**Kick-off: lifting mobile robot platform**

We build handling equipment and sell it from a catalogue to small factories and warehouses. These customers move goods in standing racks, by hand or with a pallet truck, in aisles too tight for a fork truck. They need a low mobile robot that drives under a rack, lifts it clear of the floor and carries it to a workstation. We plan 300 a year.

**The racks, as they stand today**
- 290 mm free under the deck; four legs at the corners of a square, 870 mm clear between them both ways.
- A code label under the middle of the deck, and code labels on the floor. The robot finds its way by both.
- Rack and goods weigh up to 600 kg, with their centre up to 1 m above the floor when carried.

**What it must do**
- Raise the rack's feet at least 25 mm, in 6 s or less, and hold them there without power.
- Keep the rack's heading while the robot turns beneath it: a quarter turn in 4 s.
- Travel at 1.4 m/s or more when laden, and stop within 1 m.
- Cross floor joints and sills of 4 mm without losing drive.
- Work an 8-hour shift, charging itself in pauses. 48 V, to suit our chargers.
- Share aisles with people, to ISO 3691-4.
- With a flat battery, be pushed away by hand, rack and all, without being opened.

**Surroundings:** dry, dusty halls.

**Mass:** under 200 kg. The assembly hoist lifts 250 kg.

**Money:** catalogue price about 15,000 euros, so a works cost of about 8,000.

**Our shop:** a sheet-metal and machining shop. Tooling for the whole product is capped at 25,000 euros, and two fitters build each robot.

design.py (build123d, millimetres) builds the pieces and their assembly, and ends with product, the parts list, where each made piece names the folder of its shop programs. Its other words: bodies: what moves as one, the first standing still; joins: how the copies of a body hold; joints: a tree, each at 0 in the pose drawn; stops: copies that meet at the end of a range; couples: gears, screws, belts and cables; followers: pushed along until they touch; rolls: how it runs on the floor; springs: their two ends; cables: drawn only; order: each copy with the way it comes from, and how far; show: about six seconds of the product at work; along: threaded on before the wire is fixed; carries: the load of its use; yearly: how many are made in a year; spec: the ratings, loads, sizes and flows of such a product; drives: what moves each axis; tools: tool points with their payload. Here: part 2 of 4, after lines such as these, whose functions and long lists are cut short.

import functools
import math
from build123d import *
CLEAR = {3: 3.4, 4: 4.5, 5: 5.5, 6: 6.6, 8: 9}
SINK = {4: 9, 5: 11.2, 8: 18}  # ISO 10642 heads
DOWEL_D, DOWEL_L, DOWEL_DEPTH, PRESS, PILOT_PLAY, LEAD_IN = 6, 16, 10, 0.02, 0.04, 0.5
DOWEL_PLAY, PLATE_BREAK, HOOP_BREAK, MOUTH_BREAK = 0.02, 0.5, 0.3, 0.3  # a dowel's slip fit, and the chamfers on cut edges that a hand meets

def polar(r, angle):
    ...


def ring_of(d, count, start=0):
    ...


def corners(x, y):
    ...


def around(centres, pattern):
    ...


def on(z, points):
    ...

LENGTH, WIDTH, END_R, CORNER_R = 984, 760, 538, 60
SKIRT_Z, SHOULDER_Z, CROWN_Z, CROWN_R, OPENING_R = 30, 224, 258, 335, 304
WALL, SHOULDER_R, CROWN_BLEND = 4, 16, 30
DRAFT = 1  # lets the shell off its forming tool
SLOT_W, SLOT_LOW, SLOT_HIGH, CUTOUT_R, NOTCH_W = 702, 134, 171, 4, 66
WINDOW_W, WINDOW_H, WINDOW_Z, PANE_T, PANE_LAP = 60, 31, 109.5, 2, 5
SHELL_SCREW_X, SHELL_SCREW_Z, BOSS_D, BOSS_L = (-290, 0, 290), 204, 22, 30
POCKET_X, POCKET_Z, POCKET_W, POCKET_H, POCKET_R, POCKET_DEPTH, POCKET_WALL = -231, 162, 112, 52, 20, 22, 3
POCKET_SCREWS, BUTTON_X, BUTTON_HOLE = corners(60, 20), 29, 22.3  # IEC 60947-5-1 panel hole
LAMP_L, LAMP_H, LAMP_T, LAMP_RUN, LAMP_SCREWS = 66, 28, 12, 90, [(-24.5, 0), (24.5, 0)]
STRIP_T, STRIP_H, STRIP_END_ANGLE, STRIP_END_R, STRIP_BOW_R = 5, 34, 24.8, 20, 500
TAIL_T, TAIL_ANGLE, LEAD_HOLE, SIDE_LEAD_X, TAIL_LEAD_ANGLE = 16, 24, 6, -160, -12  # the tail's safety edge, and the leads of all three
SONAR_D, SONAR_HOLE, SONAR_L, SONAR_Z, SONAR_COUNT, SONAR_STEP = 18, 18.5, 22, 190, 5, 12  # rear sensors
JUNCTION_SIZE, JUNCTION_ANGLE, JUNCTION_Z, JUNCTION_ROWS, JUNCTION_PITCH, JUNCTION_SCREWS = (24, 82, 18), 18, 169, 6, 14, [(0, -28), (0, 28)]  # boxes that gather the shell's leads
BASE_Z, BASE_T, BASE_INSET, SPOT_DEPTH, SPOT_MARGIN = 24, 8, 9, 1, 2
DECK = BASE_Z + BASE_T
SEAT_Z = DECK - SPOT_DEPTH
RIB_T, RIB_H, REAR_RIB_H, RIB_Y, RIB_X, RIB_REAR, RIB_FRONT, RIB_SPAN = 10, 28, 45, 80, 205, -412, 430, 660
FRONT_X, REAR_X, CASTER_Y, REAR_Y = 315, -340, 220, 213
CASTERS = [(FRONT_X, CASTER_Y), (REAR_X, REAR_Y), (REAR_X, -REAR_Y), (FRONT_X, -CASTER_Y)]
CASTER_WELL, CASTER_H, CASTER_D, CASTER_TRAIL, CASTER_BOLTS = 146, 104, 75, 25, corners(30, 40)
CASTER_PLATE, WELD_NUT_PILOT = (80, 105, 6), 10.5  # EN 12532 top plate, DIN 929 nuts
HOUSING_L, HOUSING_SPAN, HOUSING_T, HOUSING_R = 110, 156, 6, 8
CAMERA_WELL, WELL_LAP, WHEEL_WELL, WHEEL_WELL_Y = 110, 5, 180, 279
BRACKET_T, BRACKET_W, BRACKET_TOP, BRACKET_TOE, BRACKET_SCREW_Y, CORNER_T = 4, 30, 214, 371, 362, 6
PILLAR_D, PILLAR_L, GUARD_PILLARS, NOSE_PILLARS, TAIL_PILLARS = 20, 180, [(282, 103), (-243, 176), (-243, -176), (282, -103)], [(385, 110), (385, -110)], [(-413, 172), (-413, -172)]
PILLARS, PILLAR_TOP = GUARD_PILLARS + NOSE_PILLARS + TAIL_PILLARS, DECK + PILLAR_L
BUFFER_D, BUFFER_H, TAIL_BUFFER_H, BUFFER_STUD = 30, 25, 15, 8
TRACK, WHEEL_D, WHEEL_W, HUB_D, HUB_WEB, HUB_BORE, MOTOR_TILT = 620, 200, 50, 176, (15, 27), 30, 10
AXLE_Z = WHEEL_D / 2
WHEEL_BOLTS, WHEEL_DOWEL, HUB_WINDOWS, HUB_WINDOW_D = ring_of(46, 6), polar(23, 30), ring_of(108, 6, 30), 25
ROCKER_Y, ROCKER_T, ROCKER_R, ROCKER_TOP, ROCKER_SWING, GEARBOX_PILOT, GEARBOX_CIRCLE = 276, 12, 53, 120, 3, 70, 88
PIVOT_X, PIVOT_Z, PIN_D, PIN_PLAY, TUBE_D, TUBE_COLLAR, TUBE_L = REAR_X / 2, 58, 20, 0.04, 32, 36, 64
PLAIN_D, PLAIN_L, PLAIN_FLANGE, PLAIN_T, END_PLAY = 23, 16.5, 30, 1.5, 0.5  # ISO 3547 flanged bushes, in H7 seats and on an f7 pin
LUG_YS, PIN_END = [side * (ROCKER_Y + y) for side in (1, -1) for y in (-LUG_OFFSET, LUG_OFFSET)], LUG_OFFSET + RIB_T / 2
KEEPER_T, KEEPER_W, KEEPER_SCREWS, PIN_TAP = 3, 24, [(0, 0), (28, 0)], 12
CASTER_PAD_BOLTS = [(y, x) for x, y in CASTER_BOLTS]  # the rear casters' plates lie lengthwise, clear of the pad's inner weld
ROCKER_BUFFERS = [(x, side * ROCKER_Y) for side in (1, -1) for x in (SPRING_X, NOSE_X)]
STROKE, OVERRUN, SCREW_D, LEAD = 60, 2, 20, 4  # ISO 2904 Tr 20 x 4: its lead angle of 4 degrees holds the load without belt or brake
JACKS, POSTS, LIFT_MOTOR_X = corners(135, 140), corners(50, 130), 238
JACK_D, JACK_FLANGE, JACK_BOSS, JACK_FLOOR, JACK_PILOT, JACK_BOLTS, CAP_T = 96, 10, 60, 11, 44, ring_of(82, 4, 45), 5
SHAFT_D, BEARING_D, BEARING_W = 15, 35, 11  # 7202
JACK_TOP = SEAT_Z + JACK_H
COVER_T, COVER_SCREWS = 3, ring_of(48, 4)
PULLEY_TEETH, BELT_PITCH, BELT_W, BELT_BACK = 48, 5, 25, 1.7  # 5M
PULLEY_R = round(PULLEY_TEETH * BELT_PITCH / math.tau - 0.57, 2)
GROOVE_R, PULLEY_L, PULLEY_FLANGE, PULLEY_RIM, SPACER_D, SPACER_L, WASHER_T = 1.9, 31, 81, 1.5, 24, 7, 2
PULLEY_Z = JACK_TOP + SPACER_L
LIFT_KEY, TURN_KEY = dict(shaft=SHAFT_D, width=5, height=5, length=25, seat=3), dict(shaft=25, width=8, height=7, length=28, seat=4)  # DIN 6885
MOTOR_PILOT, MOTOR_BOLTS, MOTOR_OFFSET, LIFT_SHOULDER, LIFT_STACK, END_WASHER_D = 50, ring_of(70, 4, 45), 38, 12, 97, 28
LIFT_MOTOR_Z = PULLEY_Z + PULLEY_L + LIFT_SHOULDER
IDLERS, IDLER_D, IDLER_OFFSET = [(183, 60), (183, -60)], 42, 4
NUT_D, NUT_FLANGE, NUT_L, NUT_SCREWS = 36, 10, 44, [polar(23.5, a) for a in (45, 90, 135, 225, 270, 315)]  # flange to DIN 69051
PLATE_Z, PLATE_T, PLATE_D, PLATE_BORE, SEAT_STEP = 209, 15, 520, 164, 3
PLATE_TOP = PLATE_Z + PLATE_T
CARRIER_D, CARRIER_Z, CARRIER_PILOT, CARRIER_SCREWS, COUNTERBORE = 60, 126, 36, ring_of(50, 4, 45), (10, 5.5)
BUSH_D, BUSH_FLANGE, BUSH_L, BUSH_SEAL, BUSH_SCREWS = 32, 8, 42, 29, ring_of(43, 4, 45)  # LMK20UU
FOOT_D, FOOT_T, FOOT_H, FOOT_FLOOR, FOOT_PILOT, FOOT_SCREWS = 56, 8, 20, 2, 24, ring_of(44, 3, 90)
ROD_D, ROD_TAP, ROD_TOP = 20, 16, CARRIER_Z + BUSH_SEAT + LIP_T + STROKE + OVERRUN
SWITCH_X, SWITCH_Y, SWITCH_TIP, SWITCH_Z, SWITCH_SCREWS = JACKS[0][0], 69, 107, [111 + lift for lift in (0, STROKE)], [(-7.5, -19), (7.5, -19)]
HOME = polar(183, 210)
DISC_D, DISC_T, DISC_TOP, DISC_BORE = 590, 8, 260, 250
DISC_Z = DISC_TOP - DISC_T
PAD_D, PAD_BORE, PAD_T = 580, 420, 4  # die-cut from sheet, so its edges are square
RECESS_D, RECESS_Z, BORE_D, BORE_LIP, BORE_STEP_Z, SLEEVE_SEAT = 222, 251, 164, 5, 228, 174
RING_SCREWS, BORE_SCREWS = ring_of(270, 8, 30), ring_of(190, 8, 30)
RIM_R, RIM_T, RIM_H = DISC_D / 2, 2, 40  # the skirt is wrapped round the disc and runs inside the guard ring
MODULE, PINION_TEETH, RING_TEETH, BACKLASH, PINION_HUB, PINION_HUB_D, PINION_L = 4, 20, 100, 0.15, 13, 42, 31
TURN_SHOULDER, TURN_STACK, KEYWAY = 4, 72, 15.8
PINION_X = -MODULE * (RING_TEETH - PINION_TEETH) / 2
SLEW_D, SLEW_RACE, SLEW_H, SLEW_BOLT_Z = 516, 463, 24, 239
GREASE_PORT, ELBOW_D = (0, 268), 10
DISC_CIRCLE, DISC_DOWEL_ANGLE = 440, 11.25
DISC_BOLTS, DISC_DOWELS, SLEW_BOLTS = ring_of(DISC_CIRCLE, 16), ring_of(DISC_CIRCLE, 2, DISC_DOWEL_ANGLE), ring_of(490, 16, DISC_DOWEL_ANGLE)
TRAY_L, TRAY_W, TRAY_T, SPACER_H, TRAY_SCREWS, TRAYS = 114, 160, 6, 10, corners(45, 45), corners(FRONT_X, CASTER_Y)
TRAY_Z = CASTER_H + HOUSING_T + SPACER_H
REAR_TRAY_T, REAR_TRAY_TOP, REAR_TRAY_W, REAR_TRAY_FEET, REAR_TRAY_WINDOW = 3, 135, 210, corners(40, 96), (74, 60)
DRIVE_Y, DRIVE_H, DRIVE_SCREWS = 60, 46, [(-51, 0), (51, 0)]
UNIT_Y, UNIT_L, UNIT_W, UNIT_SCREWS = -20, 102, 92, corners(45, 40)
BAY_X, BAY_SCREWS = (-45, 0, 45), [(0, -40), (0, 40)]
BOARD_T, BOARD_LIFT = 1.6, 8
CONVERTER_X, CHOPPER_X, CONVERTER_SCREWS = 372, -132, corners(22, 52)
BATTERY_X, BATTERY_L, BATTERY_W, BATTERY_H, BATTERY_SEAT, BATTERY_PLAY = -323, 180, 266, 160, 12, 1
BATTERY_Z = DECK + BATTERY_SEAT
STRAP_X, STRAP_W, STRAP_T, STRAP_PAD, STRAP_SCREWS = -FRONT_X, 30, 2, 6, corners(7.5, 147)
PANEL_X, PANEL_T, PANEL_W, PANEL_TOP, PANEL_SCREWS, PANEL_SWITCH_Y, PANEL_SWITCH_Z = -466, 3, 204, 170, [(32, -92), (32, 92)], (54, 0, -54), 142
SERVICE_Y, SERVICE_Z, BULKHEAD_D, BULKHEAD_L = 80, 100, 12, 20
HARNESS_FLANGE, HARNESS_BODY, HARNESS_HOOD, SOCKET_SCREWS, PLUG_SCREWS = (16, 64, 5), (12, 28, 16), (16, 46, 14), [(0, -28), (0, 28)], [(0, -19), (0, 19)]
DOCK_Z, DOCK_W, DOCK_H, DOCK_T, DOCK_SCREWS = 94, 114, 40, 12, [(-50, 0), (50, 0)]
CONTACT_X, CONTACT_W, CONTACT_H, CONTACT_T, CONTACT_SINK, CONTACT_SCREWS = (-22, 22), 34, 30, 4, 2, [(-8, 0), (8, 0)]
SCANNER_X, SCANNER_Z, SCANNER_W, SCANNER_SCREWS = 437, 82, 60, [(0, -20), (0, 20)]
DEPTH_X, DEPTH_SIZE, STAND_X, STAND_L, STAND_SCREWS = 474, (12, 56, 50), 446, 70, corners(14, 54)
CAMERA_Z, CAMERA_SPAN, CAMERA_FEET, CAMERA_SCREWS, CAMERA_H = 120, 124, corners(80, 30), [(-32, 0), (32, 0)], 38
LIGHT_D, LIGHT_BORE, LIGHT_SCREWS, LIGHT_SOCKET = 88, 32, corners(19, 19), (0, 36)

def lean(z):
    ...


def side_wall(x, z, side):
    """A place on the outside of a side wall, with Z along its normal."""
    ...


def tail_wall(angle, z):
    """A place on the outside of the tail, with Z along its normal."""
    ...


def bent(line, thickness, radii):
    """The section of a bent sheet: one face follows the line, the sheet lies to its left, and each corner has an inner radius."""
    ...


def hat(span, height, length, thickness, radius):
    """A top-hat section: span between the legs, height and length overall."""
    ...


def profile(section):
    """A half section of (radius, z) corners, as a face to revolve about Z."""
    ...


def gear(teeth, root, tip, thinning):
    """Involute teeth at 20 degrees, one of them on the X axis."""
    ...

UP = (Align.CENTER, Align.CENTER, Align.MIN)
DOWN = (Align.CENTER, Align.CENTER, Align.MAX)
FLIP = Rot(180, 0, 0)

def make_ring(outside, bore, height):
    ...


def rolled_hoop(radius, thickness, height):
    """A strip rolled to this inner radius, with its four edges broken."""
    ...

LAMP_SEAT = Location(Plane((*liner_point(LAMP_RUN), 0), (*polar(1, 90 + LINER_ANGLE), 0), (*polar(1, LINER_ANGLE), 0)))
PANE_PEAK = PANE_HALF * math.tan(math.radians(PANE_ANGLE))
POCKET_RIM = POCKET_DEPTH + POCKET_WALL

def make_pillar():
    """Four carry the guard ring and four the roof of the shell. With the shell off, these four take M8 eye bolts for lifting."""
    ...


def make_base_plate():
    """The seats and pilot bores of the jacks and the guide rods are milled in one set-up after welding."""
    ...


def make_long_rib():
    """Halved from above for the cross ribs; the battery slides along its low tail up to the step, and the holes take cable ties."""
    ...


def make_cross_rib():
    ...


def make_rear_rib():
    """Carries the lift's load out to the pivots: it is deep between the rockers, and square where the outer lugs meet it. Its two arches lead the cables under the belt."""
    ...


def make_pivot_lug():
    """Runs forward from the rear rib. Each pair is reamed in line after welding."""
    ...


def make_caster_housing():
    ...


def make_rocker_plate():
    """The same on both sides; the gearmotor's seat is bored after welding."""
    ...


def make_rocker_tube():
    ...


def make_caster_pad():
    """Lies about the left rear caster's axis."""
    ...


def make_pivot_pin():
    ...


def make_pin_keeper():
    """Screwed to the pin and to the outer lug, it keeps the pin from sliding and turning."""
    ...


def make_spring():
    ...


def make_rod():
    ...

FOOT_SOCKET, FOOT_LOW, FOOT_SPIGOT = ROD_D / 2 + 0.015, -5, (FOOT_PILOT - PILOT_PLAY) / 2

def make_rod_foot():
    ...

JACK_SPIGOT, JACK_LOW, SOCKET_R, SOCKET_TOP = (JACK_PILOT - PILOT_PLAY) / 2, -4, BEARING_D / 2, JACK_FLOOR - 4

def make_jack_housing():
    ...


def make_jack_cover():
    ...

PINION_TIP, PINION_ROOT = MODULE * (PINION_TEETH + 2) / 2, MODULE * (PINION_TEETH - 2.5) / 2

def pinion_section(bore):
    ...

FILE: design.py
def make_pinion():
    with BuildPart() as pinion:
        revolve(profile(pinion_section(TURN_KEY["shaft"])))
        with BuildSketch() as teeth:
            add(gear(PINION_TEETH, PINION_ROOT, PINION_TIP + 0.2, BACKLASH))
            fillet([v for v in teeth.vertices() if math.hypot(v.X, v.Y) < PINION_ROOT + 0.1], MODULE / 2)
        extrude(amount=PINION_L, mode=Mode.INTERSECT)
        Box(KEYWAY, TURN_KEY["width"], PINION_L, align=(Align.MIN, Align.CENTER, Align.MIN), mode=Mode.SUBTRACT)
    return pinion.part


def make_disc():
    """One dowel stands in a reamed hole, and the other in a radial slot."""
    with BuildPart() as disc:
        with BuildSketch():
            Circle(DISC_D / 2)
            with Locations(DISC_DOWELS[1]):
                SlotOverall(DOWEL_D + 3, DOWEL_D + 0.2, rotation=DISC_DOWEL_ANGLE, mode=Mode.SUBTRACT)
        extrude(amount=DISC_T)
        for places, d in (([(0, 0)], DISC_BORE), (RING_SCREWS, CLEAR[4]), (DISC_DOWELS[:1], DOWEL_D + DOWEL_PLAY)):
            with Locations(*places):
                Hole(d / 2)
        with Locations(*on(DISC_T, DISC_BOLTS)):
            CounterSinkHole(CLEAR[8] / 2, SINK[8] / 2, counter_sink_angle=90)
    return disc.part


def make_disc_skirt():
    return rolled_hoop(RIM_R, RIM_T, RIM_H)


def make_pad():
    return make_ring(PAD_D, PAD_BORE, PAD_T)


# Heights of the inner ring count from the disc's underside.
RING_SECTION = [
    (SLEEVE_SEAT / 2 + 0.5, -10), (111, -10), (115, -6), (144.5, -6), (145, -5.5), (145, -0.5), (144.5, 0), (DISC_BORE / 2 - 0.2, 0), (DISC_BORE / 2 - 0.2, DISC_T), (DISC_BORE / 2 - 1.2, DISC_T + 1),
    (RECESS_D / 2 + 1, DISC_T + 1), (RECESS_D / 2, DISC_T), (RECESS_D / 2, RECESS_Z - DISC_Z), (SLEEVE_SEAT / 2 + 0.5, RECESS_Z - DISC_Z), (SLEEVE_SEAT / 2, RECESS_Z - DISC_Z - 0.5), (SLEEVE_SEAT / 2, -9.5),
]


def make_inner_ring():
    with BuildPart() as ring:
        revolve(profile(RING_SECTION))
        with Locations(*RING_SCREWS, *BORE_SCREWS):
            Hole(2)
    return ring.part


SLEEVE_LOW = BORE_STEP_Z - RECESS_Z
BORE_SECTION = [
    (BORE_D / 2 + 0.5, SLEEVE_LOW), (SLEEVE_SEAT / 2 - 1.1, SLEEVE_LOW), (SLEEVE_SEAT / 2 - 0.1, SLEEVE_LOW + 1), (SLEEVE_SEAT / 2 - 0.1, 0), (RECESS_D / 2 - 0.8, 0), (RECESS_D / 2 - 0.3, 0.5),
    (RECESS_D / 2 - 0.3, BORE_LIP - 0.3), (RECESS_D / 2 - 0.6, BORE_LIP), (BORE_D / 2 + 0.8, BORE_LIP), (BORE_D / 2, BORE_LIP - 0.8), (BORE_D / 2, SLEEVE_LOW + 0.5),
]


def make_bore_sleeve():
    with BuildPart() as sleeve:
        revolve(profile(BORE_SECTION))
        with Locations(*on(BORE_LIP, BORE_SCREWS)):
            CounterSinkHole(CLEAR[4] / 2, SINK[4] / 2, counter_sink_angle=90)
    return sleeve.part


HOOD_R, HOOD_L = PLATE_BORE / 2 - 0.08, 36
GLASS_D, GLASS_T, GLASS_Z = 157.6, 3, 2 - HOOD_L
HOOD_SECTION = [
    (76.3, -HOOD_L), (HOOD_R - 0.6, -HOOD_L), (HOOD_R, 0.6 - HOOD_L), (HOOD_R, 0), (84.2, 0), (84.5, 0.3), (84.5, 1.7), (84.2, 2),
    (80, 2), (79, 1), (79, GLASS_Z), (76, GLASS_Z), (76, 0.3 - HOOD_L),
]


def make_camera_hood():
    with BuildPart() as tube:
        revolve(profile(HOOD_SECTION))
    return tube.part


def make_camera_window():  # closes the bore over the upper camera
    with BuildPart() as pane:
        Cylinder(GLASS_D / 2, GLASS_T, align=UP)
    return pane.part


def make_floor_window():  # closes the well under the lower camera
    with BuildPart() as pane:
        with BuildSketch():
            RectangleRounded(CAMERA_WELL + 2 * WELL_LAP, CAMERA_WELL + 2 * WELL_LAP, 15)
        extrude(amount=GLASS_T)
    return pane.part


# Carriers of the electrics

TRAY_TAPS = [*around([(0, DRIVE_Y)], DRIVE_SCREWS), *around([(x, UNIT_Y) for x in BAY_X], BAY_SCREWS)]
STRAP_TAPS = [(x, y - CASTER_Y) for x, y in STRAP_SCREWS[:2]]


def make_tray():
    with BuildPart() as tray:
        with BuildSketch():
            RectangleRounded(TRAY_L, TRAY_W, 6)
        extrude(amount=TRAY_T)
        with Locations(*TRAY_TAPS):
            Hole(2)
        with Locations(*on(TRAY_T, TRAY_SCREWS)):
            CounterSinkHole(CLEAR[5] / 2, SINK[5] / 2, counter_sink_angle=90)
    return tray.part


def make_rear_tray():
    """Stands on the base, bridges the rocker's tail and takes one end of the battery's strap."""
    height = REAR_TRAY_TOP - DECK
    with BuildPart() as tray:
        with BuildSketch(Plane.YZ):
            add(hat(TRAY_W, height, REAR_TRAY_W, REAR_TRAY_T, REAR_TRAY_T))
        extrude(amount=TRAY_L / 2, both=True)
        with BuildSketch(Plane.XZ), Locations((0, height / 2)):
            RectangleRounded(*REAR_TRAY_WINDOW, 12)
        extrude(amount=TRAY_W, both=True, mode=Mode.SUBTRACT)
        with Locations(*REAR_TRAY_FEET):
            Hole(CLEAR[5] / 2)
        with Locations(*TRAY_TAPS):
            Hole(2)
        with Locations(*STRAP_TAPS):
            Hole(2.5)
    return tray.part


CAMERA_TAPS = [*CAMERA_SCREWS, *((y, x) for x, y in CAMERA_SCREWS)]


def make_camera_bridge():
    with BuildPart() as bridge:
        with BuildSketch(Plane.XZ):
            add(hat(CAMERA_SPAN, CAMERA_Z - DECK, 180, BRACKET_T, BRACKET_T))
        extrude(amount=42, both=True)
        with Locations(*CAMERA_FEET):
            Hole(CLEAR[5] / 2)
        with Locations(*CAMERA_TAPS):
            Hole(2)
    return bridge.part


def make_scanner_stand():
    with BuildPart() as stand:
        with BuildSketch(Plane.YZ):
            add(hat(72, SCANNER_Z - DECK, 128, BRACKET_T, BRACKET_T))
        extrude(amount=STAND_L / 2, both=True)
        with Locations(*STAND_SCREWS):
            Hole(CLEAR[5] / 2)
        with Locations(*around([(SCANNER_X - STAND_X, 0), (DEPTH_X - STAND_X, 0)], SCANNER_SCREWS)):
            Hole(CLEAR[4] / 2)
    return stand.part


STRAP_SQUEEZE, STRAP_PAD_SIZE = 2, (STRAP_W - 4, BATTERY_W - 20, 3)
STRAP_L, STRAP_H = 307, BATTERY_Z + BATTERY_H + STRAP_PAD - STRAP_SQUEEZE + STRAP_T - REAR_TRAY_TOP


def make_battery_strap():
    with BuildPart() as strap:
        with BuildSketch(Plane.YZ):
            add(hat(BATTERY_W + BATTERY_PLAY, STRAP_H, STRAP_L, STRAP_T, STRAP_T))
        extrude(amount=STRAP_W / 2, both=True)
        with Locations(*STRAP_SCREWS):
            Hole(CLEAR[5] / 2)
    return strap.part


def make_strap_pad():
    with BuildPart() as pad:
        with BuildSketch():
            RectangleRounded(*STRAP_PAD_SIZE)
        extrude(amount=STRAP_PAD)
    return pad.part


HARNESS_HOLES = around([(-SERVICE_Y, SERVICE_Z - DECK)], SOCKET_SCREWS)


def make_rear_panel():
    """The lip of its foot keeps the battery against the ribs' step."""
    lip = BATTERY_X - (BATTERY_L + BATTERY_PLAY) / 2 - PANEL_X
    with BuildPart() as panel:
        with BuildSketch(Plane.XZ):
            add(bent([(0, PANEL_TOP - DECK), (0, 0), (lip, 0), (lip, RIB_H)], PANEL_T, [PANEL_T] * 2))
        extrude(amount=PANEL_W / 2, both=True)
        with Locations(*PANEL_SCREWS):
            Hole(CLEAR[6] / 2)
        with BuildSketch(Plane.YZ):
            with Locations(*[(y, PANEL_SWITCH_Z - DECK) for y in PANEL_SWITCH_Y]):
                Circle(BUTTON_HOLE / 2)
            with Locations((0, DOCK_Z - DECK)):
                RectangleRounded(82, 26, 5)
                with Locations(*DOCK_SCREWS):
                    Circle(2)
            with Locations((SERVICE_Y, SERVICE_Z - DECK)):
                Circle(BULKHEAD_D / 2 + 0.25)
            with Locations((-SERVICE_Y, SERVICE_Z - DECK)):
                RectangleRounded(HARNESS_BODY[0] + 1, HARNESS_HOOD[1] - 1, 1.5)
            with Locations(*HARNESS_HOLES):
                Circle(CLEAR[3] / 2)
        extrude(amount=PANEL_T, mode=Mode.SUBTRACT)
    return panel.part


CONTACT_BOLTS = around([(x, 0) for x in CONTACT_X], CONTACT_SCREWS)


def make_charging_block():
    with BuildPart() as block:
        with BuildSketch():
            RectangleRounded(DOCK_W, DOCK_H, 4)
        extrude(amount=DOCK_T)
        with BuildSketch(Plane.XY.offset(DOCK_T)), Locations(*[(x, 0) for x in CONTACT_X]):
            RectangleRounded(CONTACT_W + 0.4, CONTACT_H + 0.4, 4.2)
        extrude(amount=-CONTACT_SINK, mode=Mode.SUBTRACT)
        with Locations(*DOCK_SCREWS, *CONTACT_BOLTS):
            Hole(CLEAR[4] / 2)
    return block.part


def make_charging_contact():
    with BuildPart() as contact:
        with BuildSketch():
            RectangleRounded(CONTACT_W, CONTACT_H, 4)
        extrude(amount=CONTACT_T)
        with Locations(*on(CONTACT_T, CONTACT_SCREWS)):
            CounterSinkHole(CLEAR[4] / 2, SINK[4] / 2, counter_sink_angle=90)
    return contact.part


def make_interface_board():
    with BuildPart() as board:
        Box(UNIT_L, UNIT_W, BOARD_T, align=UP)
        with Locations(*UNIT_SCREWS):
            Hole(2.15)
    return board.part


def make_light_board():
    with BuildPart() as board:
        Cylinder(LIGHT_D / 2, BOARD_T, align=UP)
        Hole(LIGHT_BORE / 2)
        with Locations(*LIGHT_SCREWS):
            Hole(1.6)
    return board.part


# Bought parts

@functools.cache
def make_screw(standard, d, length):
    """ISO 4762 cap screws, ISO 7380 button heads and ISO 10642 countersunk screws."""
    tip = [(0, -length), (d / 2 - 0.4, -length), (d / 2, 0.4 - length)]
    if standard == "ISO4762":
        r, top, key = {3: 2.75, 4: 3.5, 5: 4.25, 6: 5, 8: 6.5}[d], d, {3: 2.5, 4: 3, 5: 4, 6: 5, 8: 6}[d]
        head = [(d / 2, 0), (r, 0), (r, 0.9 * d), (0.9 * r, d)]
    elif standard == "ISO7380":
        r, top, key = {3: 2.85, 4: 3.8, 5: 4.75, 8: 7}[d], 0.55 * d, {3: 2, 4: 2.5, 5: 3, 8: 5}[d]
        head = [(d / 2, 0), (r, 0), (r, 0.15 * top)]
    else:
        r, top, key = 1.12 * d, 0, {4: 2.5, 5: 3, 8: 5}[d]
        head = [(d / 2, d / 2 - r), (r, 0)]
    with BuildPart() as screw:
        with BuildSketch(Plane.XZ):
            with BuildLine():
                Polyline((0, top), *tip, *head)
                crest = RadiusArc(head[-1], (0.45 * r, top), -1.2 * r) @ 1 if standard == "ISO7380" else head[-1]
                Line(crest, (0, top))
            make_face()
        revolve()
        with BuildSketch(Plane.XY.offset(top)):
            RegularPolygon(key / 2, 6, major_radius=False)
        extrude(amount=-0.4 * d, mode=Mode.SUBTRACT)
    return screw.part


def make_nut(d, flats, height):
    with BuildPart() as nut:
        with BuildSketch():
            RegularPolygon(flats / 2, 6, major_radius=False)
            Circle(d / 2, mode=Mode.SUBTRACT)
        extrude(amount=height)
    return nut.part


def make_turned(*section):
    with BuildPart() as part:
        revolve(profile(section))
    return part.part


def make_dowel(d, length):
    r = d / 2
    return make_turned((0, 0), (r - 0.6, 0), (r, 0.6), (r, length - 0.6), (r - 0.6, length), (0, length))


def make_weld_nut():
    with BuildPart() as nut:
        add(make_nut(8, 14, 6.5))
        Cylinder(WELD_NUT_PILOT / 2 - 0.1, 0.9, align=DOWN)
        Hole(4)
    return nut.part


def make_key(shaft, width, height, length, seat):
    """Lies along Z in its seat on the +X side of a shaft."""
    with BuildPart() as key:
        with BuildSketch(Plane.YZ.offset(shaft / 2 - seat)):
            SlotOverall(length, width, rotation=90)
        extrude(amount=height)
    return key.part


def make_buffer(height):
    r = BUFFER_D / 2
    return make_turned((0, -BUFFER_STUD), (3.6, -BUFFER_STUD), (4, 0.4 - BUFFER_STUD), (4, 0), (r, 0), (r, height - 1), (r - 1, height), (0, height))


def make_plain_bush():
    """Its flange stands on z = 0."""
    r, outer, low = (PIN_D + PRESS) / 2, (PLAIN_D + PRESS) / 2, PLAIN_T - PLAIN_L
    return make_turned((r, low), (outer - 0.4, low), (outer, low + 0.6), (outer, 0), (PLAIN_FLANGE / 2, 0), (PLAIN_FLANGE / 2, PLAIN_T), (r + 0.5, PLAIN_T), (r, PLAIN_T - 0.5))


def make_nipple(reach):
    """A grease nipple along X, on a face at this radius."""
    with BuildPart() as nipple:
        with BuildSketch():
            Polygon((reach - 2, 0), (reach + 8, 0), (reach + 8, 2), (reach + 6, 3.2), (reach + 4, 2.2), (reach + 3, 2.2), (reach + 3, 3.8), (reach - 2, 3.8), align=None)
        revolve(axis=Axis.X)
    return nipple.part


DISH_R = HUB_D / 2 - 9
HUB_SECTION = [
    (DISH_R + 1, 0), (HUB_D / 2, 0), (HUB_D / 2, WHEEL_W), (DISH_R + 1, WHEEL_W), (DISH_R, WHEEL_W - 1),
    (DISH_R, HUB_WEB[1] + 3), (DISH_R - 3, HUB_WEB[1]), (HUB_BORE / 2, HUB_WEB[1]), (HUB_BORE / 2, HUB_WEB[0] + 0.6), (HUB_BORE / 2 + 0.6, HUB_WEB[0]),
    (DISH_R - 3, HUB_WEB[0]), (DISH_R, HUB_WEB[0] - 3), (DISH_R, 1),
]


def make_wheel_hub():
    """Carries the dowel that clocks it on the gearmotor's flange."""
    with BuildPart() as hub:
        revolve(profile(HUB_SECTION))
        for places, d in ((WHEEL_BOLTS, CLEAR[6]), (HUB_WINDOWS, HUB_WINDOW_D), ([WHEEL_DOWEL], DOWEL_D - PRESS)):
            with Locations(*places):
                Hole(d / 2)
    return hub.part


def make_tyre():
    with BuildPart() as tyre:
        Cylinder(WHEEL_D / 2, WHEEL_W, align=UP)
        fillet(tyre.edges().filter_by(GeomType.CIRCLE), 4)
        Hole(HUB_D / 2)
    return tyre.part


def make_caster_plate():
    with BuildPart() as plate:
        with BuildSketch():
            RectangleRounded(*CASTER_PLATE[:2], 8)
        extrude(amount=-CASTER_PLATE[2])
        Cylinder(33, 14, align=DOWN)
        with Locations(*CASTER_BOLTS):
            Hole(CLEAR[8] / 2)
    return plate.part


CASTER_AXLE = CASTER_D / 2 - CASTER_H


def make_caster_fork():
    with BuildPart() as fork:
        with Locations((0, 0, -14)):
            Cylinder(35, 11, align=DOWN)
        with BuildSketch(Plane.XZ):
            Polygon((-30, -25), (-CASTER_TRAIL - 15, CASTER_AXLE), (-CASTER_TRAIL + 13, CASTER_AXLE - 7), (24, -25), align=None)
            with Locations((-CASTER_TRAIL, CASTER_AXLE)):
                Circle(16)
                Circle(7.55, mode=Mode.SUBTRACT)
        extrude(amount=6, both=True)
    return fork.part


def make_caster_wheels():
    r = CASTER_D / 2
    half = [(0, 29), (10, 29), (10, 26), (r - 10, 26), (r - 9, 29), (r - 2, 29), (r, 27), (r, 8.5), (r - 2, 6.5), (7.5, 6.5)]
    return make_turned(*half, *((x, -z) for x, z in half[::-1]))


def make_linear_bearing():
    with BuildPart() as bush:
        with BuildSketch():
            Rectangle(42, 42)
            Circle(27, mode=Mode.INTERSECT)
        extrude(amount=-BUSH_FLANGE)
        Cylinder(BUSH_D / 2 - 0.01, BUSH_L - BUSH_FLANGE, align=UP)
        Hole(ROD_D / 2 + 0.025)
        with Locations(*[Pos(x, y, -BUSH_FLANGE) * FLIP for x, y in BUSH_SCREWS]):
            CounterBoreHole(CLEAR[5] / 2, 4.75, 5, BUSH_FLANGE)
    return bush.part


GEARBOX_Y, GEARBOX_BOLTS = ROCKER_Y - ROCKER_T / 2, ring_of(GEARBOX_CIRCLE, 6, MOTOR_TILT)
FLANGE_Z = TRACK / 2 - WHEEL_W / 2 + HUB_WEB[0] - GEARBOX_Y
WHEEL_PLUGS = [(186, -34, 6), (216, -34, 6)]
RELEASE_EYES, RELEASE_EYE_T = [(150, -54, -46), (186, -54, -46)], 4  # a fixed lug and the brake's release lever, which a Bowden cable draws together; the lever is drawn fixed


def make_wheel_gearmotor():
    """Right-angle reducer about Z, with the 80 mm servo, its brake and its encoder along X."""
    with BuildPart() as unit:
        Cylinder(52, 88, align=DOWN)
        Cylinder(GEARBOX_PILOT / 2 - 0.02, ROCKER_T - 1, align=UP)
        for start, length, side, corner in ((0, 78, 80, 3), (78, 10, 80, 6), (88, 82, 78, 13), (170, 33, 80, 10), (203, 32, 72, 10)):
            with BuildSketch(Plane.YZ.offset(start)) as frame:
                with Locations((0, -46)):
                    Rectangle(side, side)
                chamfer(frame.vertices(), corner)
            extrude(amount=length)
        with Locations(*[(x, y + 12, z + 9) for x, y, z in WHEEL_PLUGS]):
            Box(18, 24, 28, align=DOWN)
        for x, y, z in RELEASE_EYES:
            with BuildSketch(Plane.YZ.offset(x)):
                SlotCenterPoint((y + 10, z), (y, z), 12)
                with Locations((y, z)):
                    Circle(1.25, mode=Mode.SUBTRACT)
            extrude(amount=RELEASE_EYE_T / 2, both=True)
        with Locations((0, 0, ROCKER_T)):
            Hole(30.05, ROCKER_T + 20)
        with Locations(*GEARBOX_BOLTS):
            Hole(3, 16)
    return unit.part


def make_wheel_flange():
    with BuildPart() as flange:
        revolve(profile([(0, -20), (30, -20), (30, FLANGE_Z), (HUB_BORE / 2 - 0.02, FLANGE_Z), (HUB_BORE / 2 - 0.02, FLANGE_Z + 5), (HUB_BORE / 2 - 1, FLANGE_Z + 6), (0, FLANGE_Z + 6)]))
        with Locations(*on(FLANGE_Z, WHEEL_BOLTS)):
            Hole(3, 16)
        with Locations((*WHEEL_DOWEL, FLANGE_Z)):
            CounterSinkHole((DOWEL_D + DOWEL_PLAY) / 2, DOWEL_D / 2 + LEAD_IN, DOWEL_DEPTH, counter_sink_angle=90)
    return flange.part


def motor_plugs(stack):
    return [(side * 13 - MOTOR_OFFSET, stack + 120, -38) for side in (-1, 1)]


def make_small_gearmotor(stack, key):
    """Right-angle reducer about Z, with the 60 mm servo, its brake and its encoder along Y."""
    with BuildPart() as unit:
        with BuildSketch() as case:
            with Locations((-16, 0)):
                Rectangle(108, 76)
            fillet(case.vertices().group_by(Axis.X)[-1], 16)
        extrude(amount=-72)
        Cylinder(MOTOR_PILOT / 2 - 0.02, 3, align=UP)
        for start, length, side, corner in ((38, 14, 60, 4), (52, stack, 58, 10), (52 + stack, 32, 60, 8), (84 + stack, 24, 54, 8)):
            with BuildSketch(Plane.XZ.offset(-start)) as frame:
                with Locations((-MOTOR_OFFSET, -38)):
                    Rectangle(side, side)
                chamfer(frame.vertices(), corner)
            extrude(amount=-length)
        with Locations(*[(x, y - 6, z) for x, y, z in motor_plugs(stack)]):
            Cylinder(8, 12, rotation=(90, 0, 0))
        with Locations((0, 0, 3)):
            Hole(key["shaft"] / 2 + 2.55, 33)
        with Locations(*MOTOR_BOLTS):
            Hole(2.5, 14)
    return unit.part


LIFT_END, TURN_END = LIFT_SHOULDER + PULLEY_L - 0.5, TURN_SHOULDER + PINION_L - 0.5


def make_output_shaft(key, shoulder, end):
    r, collar = key["shaft"] / 2 - 0.01, key["shaft"] / 2 + 2.5
    with BuildPart() as shaft:
        revolve(profile([(0, -30), (collar, -30), (collar, shoulder), (r, shoulder), (r, end - 0.5), (r - 0.5, end), (0, end)]))
        with Locations((0, 0, (shoulder + end) / 2)):
            add(make_key(**key), mode=Mode.SUBTRACT)
        with Locations((0, 0, end)):
            Hole(2.5, 16)
    return shaft.part


SCREW_KEY_Z, SCREW_END = SPACER_L + PULLEY_L / 2, -2 * BEARING_W - 8


def make_lead_screw():
    """Heights count from the top of its bearings."""
    r, shoulder, top = SHAFT_D / 2, SPACER_L + PULLEY_L + WASHER_T, CARRIER_Z - NUT_FLANGE + NUT_L + STROKE + OVERRUN - JACK_TOP
    with BuildPart() as screw:
        revolve(profile([(0, SCREW_END), (r - 0.6, SCREW_END), (r, SCREW_END + 0.6), (r, 0), (r - 0.01, 0.5), (r - 0.01, shoulder), (SCREW_D / 2, shoulder), (SCREW_D / 2, top - 1), (SCREW_D / 2 - 1, top), (0, top)]))
        with Locations((0, 0, SCREW_KEY_Z)):
            add(make_key(**LIFT_KEY), mode=Mode.SUBTRACT)
    return screw.part


def make_lift_nut():
    with BuildPart() as nut:
        with BuildSketch():
            Circle(29)
            Rectangle(44, 60, mode=Mode.INTERSECT)
        extrude(amount=-NUT_FLANGE)
        Cylinder(NUT_D / 2 - 0.02, NUT_L - NUT_FLANGE, align=UP)
        with Locations(Pos(0, 0, -NUT_FLANGE / 2) * Rot(0, 0, 112.5)):
            add(make_nipple(29))
        Hole(SCREW_D / 2 + 0.05)
        with Locations(*NUT_SCREWS):
            Hole(CLEAR[6] / 2)
    return nut.part


def make_pulley():
    """A catalogue pulley; its grooves are drawn as plain arcs"""
    with BuildPart() as pulley:
        with BuildSketch():
            Circle(PULLEY_R)
            with PolarLocations(PULLEY_R, PULLEY_TEETH):
                Circle(GROOVE_R, mode=Mode.SUBTRACT)
        extrude(amount=PULLEY_L)
        with Locations((0, 0, 0), (0, 0, PULLEY_L - PULLEY_RIM)):
            Cylinder(PULLEY_FLANGE / 2, PULLEY_RIM, align=UP)
        Hole(SHAFT_D / 2)
        Box(SHAFT_D / 2 + 2.3, LIFT_KEY["width"], PULLEY_L, align=(Align.MIN, Align.CENTER, Align.MIN), mode=Mode.SUBTRACT)
    return pulley.part


def make_lock_nut():
    with BuildPart() as nut:
        Cylinder(12.5, 5, align=UP)
        Hole(SHAFT_D / 2)
        with PolarLocations(12.5, 4):
            Box(4, 4, 5, align=UP, mode=Mode.SUBTRACT)
    return nut.part


def make_belt():
    """Two rollers press on its back, and wrap it 180 degrees round the motor's pulley and 90 or more round each jack. Its teeth are left off"""
    def band(lift):
        pulley, roller = PULLEY_R + lift, lift - IDLER_D / 2 - BELT_BACK
        wheels = [((LIFT_MOTOR_X, 0), pulley), (IDLERS[0], roller), *((c, pulley) for c in JACKS), (IDLERS[1], roller)]
        runs = []
        for (a, ra), (b, rb) in zip(wheels, wheels[1:] + wheels[:1]):
            normal = math.degrees(math.atan2(b[1] - a[1], b[0] - a[0]) - math.acos((ra - rb) / math.dist(a, b)))
            runs.append((around([a], [polar(ra, normal)])[0], around([b], [polar(rb, normal)])[0], polar(1, normal + 90)))
        with BuildSketch() as inside:
            with BuildLine():
                for (a, b, way), (c, _, _) in zip(runs, runs[1:] + runs[:1]):
                    Line(a, b)
                    TangentArc(b, c, tangent=way)
            make_face()
        return inside.sketch

    with BuildPart() as belt:
        extrude(band(BELT_BACK), BELT_W, dir=(0, 0, 1))
        extrude(band(0), BELT_W, dir=(0, 0, 1), mode=Mode.SUBTRACT)
    return belt.part


def make_tensioner_hub():
    with BuildPart() as hub:
        Cylinder(14, PULLEY_L, align=UP)
        with Locations((0, -IDLER_OFFSET)):
            Hole(CLEAR[8] / 2)
        with BuildSketch(Plane.XY.offset(PULLEY_L)), Locations((0, 2 * IDLER_OFFSET)):
            RegularPolygon(3, 6, major_radius=False)
        extrude(amount=-8, mode=Mode.SUBTRACT)
    return hub.part


def make_slewing_outer():
    """The elbow in its grease port points down, past the lift plate's rim."""
    height = DISC_Z - 4 - PLATE_TOP + SEAT_STEP
    with BuildPart() as ring:
        Cylinder(SLEW_D / 2, height, align=UP)
        Hole(SLEW_RACE / 2)
        with Locations((*GREASE_PORT, height / 2)):
            Box(ELBOW_D, ELBOW_D, ELBOW_D)
            Cylinder(ELBOW_D / 2 - 0.5, height / 2, align=DOWN)
            Cylinder(ELBOW_D / 2 - 1, 2 * ELBOW_D, rotation=(90, 0, 0), align=UP)
        with Locations(*on(height, SLEW_BOLTS)):
            CounterBoreHole(CLEAR[8] / 2, 7, DISC_Z - 4 - SLEW_BOLT_Z)
    return ring.part


def make_slewing_inner():
    pitch = MODULE * RING_TEETH / 2
    with BuildPart() as ring:
        Cylinder(SLEW_RACE / 2 - 0.1, SLEW_H, align=DOWN)
        extrude(gear(RING_TEETH, pitch - 0.8 * MODULE, pitch + 1.25 * MODULE, -BACKLASH), SLEW_H, dir=(0, 0, -1), mode=Mode.SUBTRACT)
        with Locations(*DISC_BOLTS):
            Hole(4, 16)
        with Locations(*DISC_DOWELS):
            Hole(DOWEL_D / 2, DOWEL_DEPTH)
    return ring.part


SENSOR_L = 52

def make_sensor():
    """An M12 barrel with its sensing face at z = 0."""
    return make_turned((0, 0), (0, -SENSOR_L), (4, -SENSOR_L), (4, 4 - SENSOR_L), (6, 4 - SENSOR_L), (6, -0.5), (5.5, 0))


def make_unit(body, flange, screws, sockets, fins=0):
    """A boxed unit on a flange 3 thick, with keyed plugs 6 high on top."""
    with BuildPart() as unit:
        with BuildSketch():
            RectangleRounded(*flange, 3)
            with Locations(*screws):
                Circle(CLEAR[4] / 2, mode=Mode.SUBTRACT)
        extrude(amount=3)
        with BuildSketch():
            RectangleRounded(*body[:2], 2)
        extrude(amount=body[2])
        if fins:
            with Locations((0, body[1] / 2, 5)), GridLocations(body[0] / (fins + 1), 0, fins, 1):
                Box(4, 8, body[2], align=UP, mode=Mode.SUBTRACT)
        with Locations(*on(body[2], sockets.values())):
            Box(11, 11, PLUG_H, align=UP)
    return unit.part


PLUG_H = 6
DRIVE = dict(body=(92, 34, DRIVE_H), flange=(112, 34), screws=DRIVE_SCREWS, fins=9, sockets={"dc a": (-38, -9), "can a": (-19, -9), "safe": (0, -9), "can b": (19, -9), "dc b": (38, -9), "encoder": (-10, 6), "motor": (10, 6)})
COMPUTER = dict(body=(100, 70, 50), flange=(UNIT_L, UNIT_W), screws=UNIT_SCREWS, fins=10, sockets={"24 V": (40, -26), "scanner": (24, -26), "depth": (8, -26), "up": (-24, -26), "down": (-40, -26), "can": (40, 10)})
SAFETY_ROWS = {
    26: ("right", "can out"),
    0: ("lift", "scanner", "release", "shell"),
    -26: ("left", "24 V", "turn", "coil", "can in"),
}
SAFETY = dict(body=(100, 70, 50), flange=(UNIT_L, UNIT_W), screws=UNIT_SCREWS, sockets={name: (16 * k - 8 * (len(row) - 1), y) for y, row in SAFETY_ROWS.items() for k, name in enumerate(row)})
CONVERTER = dict(body=(60, 92, 34), flange=(60, 116), screws=CONVERTER_SCREWS, fins=5, sockets={"48 V": (-20, 30), "computer": (0, 30), "board": (0, -30), "safety": (-20, -30)})
CHOPPER = dict(CONVERTER, sockets={"dc": (0, 30)})
FUSE = dict(body=(20, 66, 40), flange=(20, 92), screws=BAY_SCREWS, sockets={"in": (0, -24), "out": (0, 24)})
CONTACTOR = dict(body=(42, 66, 52), flange=(30, 92), screws=BAY_SCREWS, sockets={"in": (0, 24), "out": (-8, 0), "coil": (0, -24), "logic": (15, 24)})
TERMINALS = dict(body=(30, 70, 40), flange=(24, 92), screws=BAY_SCREWS, sockets={"plus": (-7, 14), "logic": (7, 28), "minus": (-7, -28), "chopper": (7, -28), "rear": (-7, 28), "front": (7, 14), "switch": (-7, -14), "rescue": (-7, 0), "converter": (7, -14)})
BATTERY_GRIP = (44, 110, 24)
BATTERY_SOCKETS = {name: (-BATTERY_L / 2 - PLUG_H, y, z) for name, y, z in (
    ("plus", 104, 148), ("minus", 84, 148), ("enable", 54, 56), ("charge plus", 104, 26), ("charge minus", -104, 26), ("can in", -84, 148), ("can out", -104, 148),
)}


def make_battery():
    """7.5 litres for 1,440 Wh. With shell and strap off and the rear panel swung up on its leads, it slides out astern by the handle in its lid."""
    with BuildPart() as pack:
        Box(BATTERY_L, BATTERY_W, BATTERY_H, align=UP)
        fillet(pack.edges().filter_by(Axis.Z), 6)
        with Locations((BATTERY_GRIP[0] - BATTERY_L / 2, 0, BATTERY_H)):
            Box(*BATTERY_GRIP, align=DOWN, mode=Mode.SUBTRACT)
            Box(12, BATTERY_GRIP[1], 6, align=DOWN)
        with Locations(*[(x + PLUG_H / 2, y, z) for x, y, z in BATTERY_SOCKETS.values()]):
            Box(PLUG_H, 13, 13)
    return pack.part


def junction_socket(side, row):
    """Rows count from the top."""
    return side * (JUNCTION_SIZE[0] / 2 + PLUG_H), JUNCTION_PITCH * ((JUNCTION_ROWS - 1) / 2 - row), PLUG_H - JUNCTION_SIZE[2]


def make_junction_box():
    """Its back lies on z = 0, with keyed plugs along both sides."""
    with BuildPart() as box:
        with BuildSketch():
            RectangleRounded(*JUNCTION_SIZE[:2], 1)
        extrude(amount=-JUNCTION_SIZE[2])
        with Locations(*[junction_socket(0, row) for row in range(JUNCTION_ROWS)]):
            Cylinder(4.5, JUNCTION_SIZE[0] + 2 * PLUG_H, rotation=(0, 90, 0))
        with Locations(*JUNCTION_SCREWS):
            Hole(1.5, 8)
    return box.part


def make_harness_socket():
    """Its flange lies behind the panel, on z = 0."""
    with BuildPart() as socket:
        Box(*HARNESS_FLANGE, align=DOWN)
        fillet(socket.edges().filter_by(Axis.Z), 2)
        with Locations((0, 0, PANEL_T)):
            Box(*HARNESS_BODY, align=DOWN)
        with Locations(*PLUG_SCREWS):
            Cylinder(3, PANEL_T, align=UP)
        with Locations(*SOCKET_SCREWS, *PLUG_SCREWS):
            Hole(1.5)
    return socket.part


PLUG_EAR = 3


def make_harness_plug():
    """Its pins are left off"""
    with BuildPart() as plug:
        Box(*HARNESS_HOOD[:2], PLUG_EAR, align=UP)
        fillet(plug.edges().filter_by(Axis.Z), 2)
        Box(HARNESS_HOOD[0], HARNESS_BODY[1] + 2, HARNESS_HOOD[2], align=UP)
        chamfer(plug.faces().sort_by(Axis.Z)[-1].edges(), 1)
        with Locations(*PLUG_SCREWS):
            Hole(CLEAR[3] / 2)
    return plug.part


def make_grease_nipple():
    """A bulkhead nipple to DIN 71412, with its collar on z = 0 and the hose's socket behind."""
    r = BULKHEAD_D / 2
    return make_turned((1, -BULKHEAD_L), (r - 0.5, -BULKHEAD_L), (r, 0.5 - BULKHEAD_L), (r, 0), (r + 2.5, 0), (r + 2.5, 4), (2.4, 4), (2.4, 8), (3.25, 10), (2, 13), (1, 13))


SCANNER_PLUGS = [(-SCANNER_W / 2 - 8, y, 22) for y in (14, -14)]


def make_scanner():
    with BuildPart() as scanner:
        with BuildSketch():
            RectangleRounded(SCANNER_W, SCANNER_W, 8)
        extrude(amount=50)
        revolve(profile([(0, 50), (25, 50), (28, 82), (26, 86), (0, 86)]))
        with Locations(*[(x + 4, y, z) for x, y, z in SCANNER_PLUGS]):
            Cylinder(6, 8, rotation=(0, 90, 0))
        with Locations(*SCANNER_SCREWS):
            Hole(2, 10)
    return scanner.part


DEPTH_PLUG = (0, DEPTH_SIZE[1] / 2 + PLUG_H, 22)


def make_depth_camera():
    """Looks through the front window for what lies under the scanner's plane."""
    with BuildPart() as camera:
        Box(*DEPTH_SIZE, align=UP)
        fillet(camera.edges().filter_by(Axis.X).group_by(Axis.Z)[-1], 6)
        with BuildSketch(Plane.YZ.offset(DEPTH_SIZE[0] / 2)), Locations((0, WINDOW_Z - SCANNER_Z)), GridLocations(19, 0, 3, 1):
            Circle(4.5)
        extrude(amount=-1, mode=Mode.SUBTRACT)
        with Locations((0, DEPTH_PLUG[1] - PLUG_H / 2, DEPTH_PLUG[2])):
            Cylinder(4, PLUG_H, rotation=(90, 0, 0))
        with Locations(*SCANNER_SCREWS):
            Hole(2, 10)
    return camera.part


def make_sonar():
    """An M18 barrel with its head on z = 0."""
    r = SONAR_D / 2
    return make_turned((0, -SONAR_L), (r - 0.5, -SONAR_L), (r, 0.5 - SONAR_L), (r, 0), (r + 3, 0), (r + 3, 1), (r + 1, 2), (0, 2))


CAMERA_PLUG = (0, 32, 16)


def make_camera():
    with BuildPart() as camera:
        with BuildSketch():
            RectangleRounded(76, 20, 4)
            with Locations(*CAMERA_SCREWS):
                Circle(CLEAR[4] / 2, mode=Mode.SUBTRACT)
        extrude(amount=4)
        with BuildSketch():
            RectangleRounded(48, 48, 4)
        extrude(amount=CAMERA_H - 6)
        revolve(profile([(0, 0), (14, 0), (14, CAMERA_H + 12), (11, CAMERA_H + 12), (10, CAMERA_H + 9), (0, CAMERA_H + 10)]))
        with Locations(*LIGHT_SCREWS):
            Cylinder(3, CAMERA_H, align=UP)
        with Locations((0, CAMERA_PLUG[1] - 4, CAMERA_PLUG[2])):
            Cylinder(6, 8, rotation=(90, 0, 0))
        with Locations(*on(CAMERA_H, LIGHT_SCREWS)):
            Hole(1.5, 8)
    return camera.part


def make_lamp():
    with BuildPart() as lamp:
        with BuildSketch():
            SlotOverall(LAMP_L, LAMP_H)
        extrude(amount=LAMP_T)
        fillet(lamp.faces().sort_by(Axis.Z)[-1].edges(), 2)
        with Locations(*on(LAMP_T, LAMP_SCREWS)):
            CounterBoreHole(CLEAR[3] / 2, 4, 2)
    return lamp.part


BUTTON_BACK, BUTTON_PUSH, SWITCH_DEPTH, CONTACT_BLOCK, DRUM_CASE, DRUM_OUTLET = 26, 3, 44, (30, 40, 26), (40, 56, 26), (26, 28, -34)


def make_switch_body(bezel, height, push=0):
    """A 22 mm panel switch: the panel's face is at z = 0, and the operator reaches 6 into its well."""
    floor = height - 6 - push
    return make_turned((0, -BUTTON_BACK), (10, -BUTTON_BACK), (10, -12), (11, -12), (11, 0), (bezel / 2, 0), (bezel / 2, height - 1), (bezel / 2 - 1, height), (11.95, height), (11.95, floor), (0, floor))


def make_contact_block():
    """Clips on the stem of a 22 mm switch once its nut is tight; four screw terminals are sunk in its back. The clip is left off"""
    with BuildPart() as block:
        with Locations((0, 0, -SWITCH_DEPTH)):
            Box(*CONTACT_BLOCK, align=UP)
            with Locations(*corners(8, 14)):
                Cylinder(3.5, 3, align=UP, mode=Mode.SUBTRACT)
        Hole(10, BUTTON_BACK)
    return block.part


def make_release_drum():
    """Clips on the release's stem like a contact block. A quarter turn winds in 11 mm of both Bowden cables, and opens a contact."""
    with BuildPart() as case:
        with BuildSketch(Plane.XY.offset(-SWITCH_DEPTH)), Locations((0, (DRUM_CASE[1] - DRUM_CASE[0]) / 2)):
            RectangleRounded(*DRUM_CASE[:2], 3)
        extrude(amount=DRUM_CASE[2])
        with Locations((0, *DRUM_OUTLET[1:])):
            Cylinder(4, 2 * DRUM_OUTLET[0], rotation=(0, 90, 0))
        Hole(10, BUTTON_BACK)
    return case.part


def make_rescue_socket():
    """Drawn with its dust cap on."""
    return make_turned((0, -BUTTON_BACK), (10, -BUTTON_BACK), (10, -12), (11, -12), (11, 0), (15, 0), (15, 3), (13, 3), (13, 12), (12, 13), (0, 13))


def make_stop_head():
    with BuildPart() as head:
        revolve(profile([(0, 10), (11.9, 10), (11.9, 19), (20, 19), (20, 33), (0, 33)]))
        fillet(head.faces().sort_by(Axis.Z)[-1].edges(), 3)
    return head.part


def spindle(play):
    """The spindle of the main switch and of the brake release, with the collar that keeps it in."""
    return profile([(0, 1), (4 + play, 1), (4 + play, play - 4), (6 + play, play - 4), (6 + play, -7 - play), (0, -7 - play)])


def make_rotary_case():
    with BuildPart() as case:
        add(make_switch_body(36, 7))
        revolve(spindle(0.05), mode=Mode.SUBTRACT)
    return case.part


def make_knob(wing):
    with BuildPart() as knob:
        revolve(spindle(0))
        with Locations((0, 0, 1)):
            Cylinder(11.9, 7, align=UP)
        with Locations((0, 0, 7.5)):
            Box(6, wing, 8.5, align=UP)
    return knob.part


# Places

def at(z, points):
    return [Pos(x, y, z) for x, y in points]


def each(frames, places):
    return [frame * place for frame in frames for place in places]


def under(z, points):
    return [Pos(x, y, z) * FLIP for x, y in points]


SHELL_SCREWS_AT = [side_wall(x, SHELL_SCREW_Z, side) for side in (1, -1) for x in SHELL_SCREW_X]
SIDES = [Pos(), Rot(0, 0, 180)]
POCKET_FACES = each(SIDES, [side_wall(POCKET_X, POCKET_Z, -1)])  # the second pocket lies at the opposite corner, in reach from the nose and the left
POCKET_SCREWS_AT = each(POCKET_FACES, at(0, POCKET_SCREWS))
POCKETS_AT = each(POCKET_FACES, [Pos(0, 0, -WALL - POCKET_RIM)])
STOPS_AT, RESETS_AT = (each(POCKETS_AT, [Pos(x, 0, POCKET_WALL)]) for x in (-BUTTON_X, BUTTON_X))
SLOT_WALLS_AT = each([Pos(0, 0, (SLOT_LOW + SLOT_HIGH) / 2)], [Pos(), FLIP])
LAMPS_AT = each(SLOT_WALLS_AT, [LAMP_SEAT])
PANE_AT = Pos(LENGTH / 2 - lean(WINDOW_Z) - WALL + PANE_PEAK / 2 - 0.12, 0, WINDOW_Z) * Rot(0, -DRAFT, 0)
SONARS_AT = [tail_wall(SONAR_STEP * (SONAR_COUNT // 2 - k), SONAR_Z) for k in range(SONAR_COUNT)]
JUNCTION_FACES = [tail_wall(side * JUNCTION_ANGLE, JUNCTION_Z) for side in (1, -1)]
JUNCTIONS_AT, JUNCTION_SCREWS_AT = each(JUNCTION_FACES, [Pos(0, 0, -WALL - 0.14)]), each(JUNCTION_FACES, at(0, JUNCTION_SCREWS))
LEADS_AT = [*(side_wall(SIDE_LEAD_X, SKIRT_Z + STRIP_H / 2, side) for side in (1, -1)), tail_wall(TAIL_LEAD_ANGLE, SKIRT_Z + STRIP_H / 2)]
UPRIGHT = Rot(90, 0, 0)
PIVOTS_AT = [Pos(PIVOT_X, side * ROCKER_Y, PIVOT_Z) * Rot(-90 * side, 0, 0) for side in (1, -1)]
AXLES_AT = each(SIDES, [Pos(0, GEARBOX_Y, AXLE_Z) * Rot(-90, 0, 0)])
GEARMOTORS_AT = each(AXLES_AT, [Rot(0, 0, -MOTOR_TILT)])
HUBS_AT = each(AXLES_AT, [Pos(0, 0, FLANGE_Z - HUB_WEB[0])])
CASTERS_AT = at(CASTER_H, CASTERS)
CASTER_PLATES_AT = [place * Rot(0, 0, turn) for place, turn in zip(CASTERS_AT, (0, 90, 90, 0))]
PADS_AT = [place * side for place, side in zip(CASTERS_AT[1:3], SIDES)]
JACKS_AT = at(SEAT_Z, JACKS)
BEARINGS_AT = each(JACKS_AT, [Pos(0, 0, JACK_FLOOR), Pos(0, 0, JACK_FLOOR + BEARING_W)])
LIFT_MOTOR_AT = Pos(LIFT_MOTOR_X, 0, LIFT_MOTOR_Z) * FLIP
TURN_MOTOR_AT = Pos(PINION_X, 0, PLATE_Z)
SHAFT_ENDS_AT = [LIFT_MOTOR_AT * Pos(0, 0, LIFT_SHOULDER + PULLEY_L), TURN_MOTOR_AT * Pos(0, 0, TURN_SHOULDER + PINION_L)]
TRAYS_AT = [Pos(x, y, TRAY_Z + TRAY_T if x > 0 else REAR_TRAY_TOP) * SIDES[y < 0] for x, y in TRAYS]
DRIVES_AT = each(TRAYS_AT, [Pos(0, DRIVE_Y)])
COMPUTER_AT, POWER_AT, SAFETY_AT, BOARD_BAY = each(TRAYS_AT, [Pos(0, UNIT_Y)])
FUSE_AT, CONTACTOR_AT, TERMINALS_AT = each([POWER_AT], [Pos(x, 0) for x in BAY_X])
BOARD_AT = BOARD_BAY * Pos(0, 0, BOARD_LIFT)
CONVERTER_AT, CHOPPER_AT, BATTERY_AT = Pos(CONVERTER_X, 0, DECK), Pos(CHOPPER_X, 0, DECK), Pos(BATTERY_X, 0, BATTERY_Z)
SCANNER_AT, DEPTH_AT = Pos(SCANNER_X, 0, SCANNER_Z), Pos(DEPTH_X, 0, SCANNER_Z)
CAMERAS_AT = [Pos(0, 0, CAMERA_Z) * Rot(0, 0, 90), Pos(0, 0, CAMERA_Z - BRACKET_T) * Rot(0, 180, 0)]
LIGHTS_AT = each(CAMERAS_AT, [Pos(0, 0, CAMERA_H)])
SWITCHES_AT = [Pos(SWITCH_X, SWITCH_TIP, z) * Rot(-90, 0, 0) for z in SWITCH_Z]
HOME_AT = Pos(*HOME, DISC_Z - 6)
DOCK_AT, NIPPLE_AT, HARNESS_AT, MAIN_SWITCH_AT, RELEASE_AT, RESCUE_AT = (
    Location(Plane((PANEL_X, y, z), (0, -1, 0), (-1, 0, 0))) for y, z in ((0, DOCK_Z), (SERVICE_Y, SERVICE_Z), (-SERVICE_Y, SERVICE_Z), *((y, PANEL_SWITCH_Z) for y in PANEL_SWITCH_Y)))
cap, button, sunk = (functools.partial(make_screw, standard) for standard in ("ISO4762", "ISO7380", "ISO10642"))


def many(piece, places):
    return [place * piece for place in places]


if __name__ == "__main__":
    dowel, sensor = make_dowel(DOWEL_D, DOWEL_L), make_sensor()
    rotary_case, contact_block = make_rotary_case(), make_contact_block()
    assembly = Compound(children=[
        Pos(0, 0, BASE_Z) * make_base_plate(),  # Base plate-1
        *many(make_long_rib(), [Pos(0, y + RIB_T / 2, DECK) * UPRIGHT for y in (RIB_Y, -RIB_Y)]),  # Long rib
        Location(Plane.YZ.offset(RIB_X - RIB_T / 2)) * Pos(0, DECK) * make_cross_rib(),  # Cross rib-1
        Location(Plane.YZ.offset(-RIB_X - RIB_T / 2)) * Pos(0, DECK) * make_rear_rib(),  # Rear rib-1
        *many(make_pivot_lug(), [Pos(0, y) * UPRIGHT for y in LUG_YS]),  # Pivot lug
        *many(make_caster_housing(), at(DECK, CASTERS[::3])),  # Caster housing
        *many(make_caster_plate(), CASTER_PLATES_AT),  # Caster plate
        *many(make_caster_fork(), CASTERS_AT),  # Caster fork
        *many(make_caster_wheels(), each(CASTERS_AT, [Pos(-CASTER_TRAIL, 0, CASTER_AXLE) * UPRIGHT])),  # Caster wheel
        *many(make_weld_nut(), each(CASTERS_AT[::3], at(HOUSING_T, CASTER_BOLTS))),  # Weld nut
        *many(cap(8, 20), each(CASTERS_AT[::3], under(-CASTER_PLATE[2], CASTER_BOLTS))),  # Caster screw
        *many(make_rocker_plate(), [Pos(0, y) * UPRIGHT for y in (ROCKER_Y, -ROCKER_Y)]),  # Rocker plate
        *many(make_rocker_tube(), PIVOTS_AT),  # Rocker tube
        *many(make_caster_pad(), PADS_AT),  # Caster pad
        *many(cap(8, 16), each(PADS_AT, under(-CASTER_PLATE[2], CASTER_PAD_BOLTS))),  # Caster pad screw
        *many(make_plain_bush(), each(PIVOTS_AT, [way * Pos(0, 0, TUBE_L / 2) for way in (Pos(), FLIP)])),  # Pivot bush
        *many(make_pivot_pin(), PIVOTS_AT),  # Pivot pin
        *many(make_pin_keeper(), each(PIVOTS_AT, [Pos(0, 0, PIN_END)])),  # Pin keeper
        *many(cap(6, 12), each(PIVOTS_AT, at(PIN_END + KEEPER_T, KEEPER_SCREWS))),  # Keeper screw
        *many(make_buffer(BUFFER_H), at(DECK, ROCKER_BUFFERS) + at(PILLAR_TOP, NOSE_PILLARS)),  # Buffer
        *many(make_spring(), at(DECK, ROCKER_BUFFERS[::2])),  # Spring
        *many(make_wheel_gearmotor(), GEARMOTORS_AT),  # Wheel gearmotor
        *many(make_wheel_flange(), AXLES_AT),  # Wheel output flange
        *many(cap(6, 25), each(GEARMOTORS_AT, at(ROCKER_T, GEARBOX_BOLTS))),  # Gearbox screw
        *many(make_wheel_hub(), HUBS_AT),  # Wheel hub
        *many(make_tyre(), HUBS_AT),  # Tyre
        *many(dowel, each(AXLES_AT, at(FLANGE_Z - DOWEL_L / 2, [WHEEL_DOWEL]))),  # Wheel dowel
        *many(cap(6, 25), each(HUBS_AT, at(HUB_WEB[1], WHEEL_BOLTS))),  # Wheel screw
        *many(make_pillar(), at(DECK, PILLARS)),  # Pillar
        *many(button(8, 20), under(BASE_Z, PILLARS)),  # Pillar screw
        *many(make_buffer(TAIL_BUFFER_H), at(PILLAR_TOP, TAIL_PILLARS)),  # Tail buffer
        *many(make_rod_foot(), at(SEAT_Z, POSTS)),  # Rod foot
        *many(make_rod(), at(SEAT_Z + FOOT_FLOOR, POSTS)),  # Guide rod
        *many(sunk(8, 20), under(SEAT_Z + FOOT_LOW + 0.04, POSTS)),  # Rod screw
        *many(cap(5, 16), at(SEAT_Z + FOOT_T, around(POSTS, FOOT_SCREWS))),  # Foot screw
        *many(make_jack_housing(), JACKS_AT),  # Jack housing
        *many(make_ring(25, SHAFT_D, BEARING_W), BEARINGS_AT),  # Jack bearing inner
        *many(make_ring(BEARING_D, 25.1, BEARING_W), BEARINGS_AT),  # Jack bearing outer
        *many(make_jack_cover(), at(JACK_TOP, JACKS)),  # Jack cover
        *many(button(4, 12), at(JACK_TOP + COVER_T, around(JACKS, COVER_SCREWS))),  # Cover screw
        *many(make_dowel(2 * SOCKET_R + 0.3, CAP_T), at(SEAT_Z + JACK_LOW, JACKS)),  # End cap
        *many(cap(6, 16), each(JACKS_AT, at(JACK_FLANGE, JACK_BOLTS))),  # Jack screw
        *many(make_lead_screw(), at(JACK_TOP, JACKS)),  # Lead screw
        *many(make_lift_nut(), [Pos(x, y, CARRIER_Z) * SIDES[y < 0] for x, y in JACKS]),  # Lift nut
        *many(make_lock_nut(), at(SEAT_Z + JACK_FLOOR - 5, JACKS)),  # Lock nut
        *many(make_key(**LIFT_KEY), [*at(JACK_TOP + SCREW_KEY_Z, JACKS), LIFT_MOTOR_AT * Pos(0, 0, (LIFT_SHOULDER + LIFT_END) / 2)]),  # Key
        *many(make_ring(SPACER_D, SHAFT_D + 0.2, SPACER_L), at(JACK_TOP, JACKS)),  # Pulley spacer
        *many(make_pulley(), at(PULLEY_Z, [*JACKS, (LIFT_MOTOR_X, 0)])),  # Pulley
        *many(make_ring(SPACER_D, SHAFT_D + 0.2, WASHER_T), at(PULLEY_Z + PULLEY_L, JACKS)),  # Pulley washer
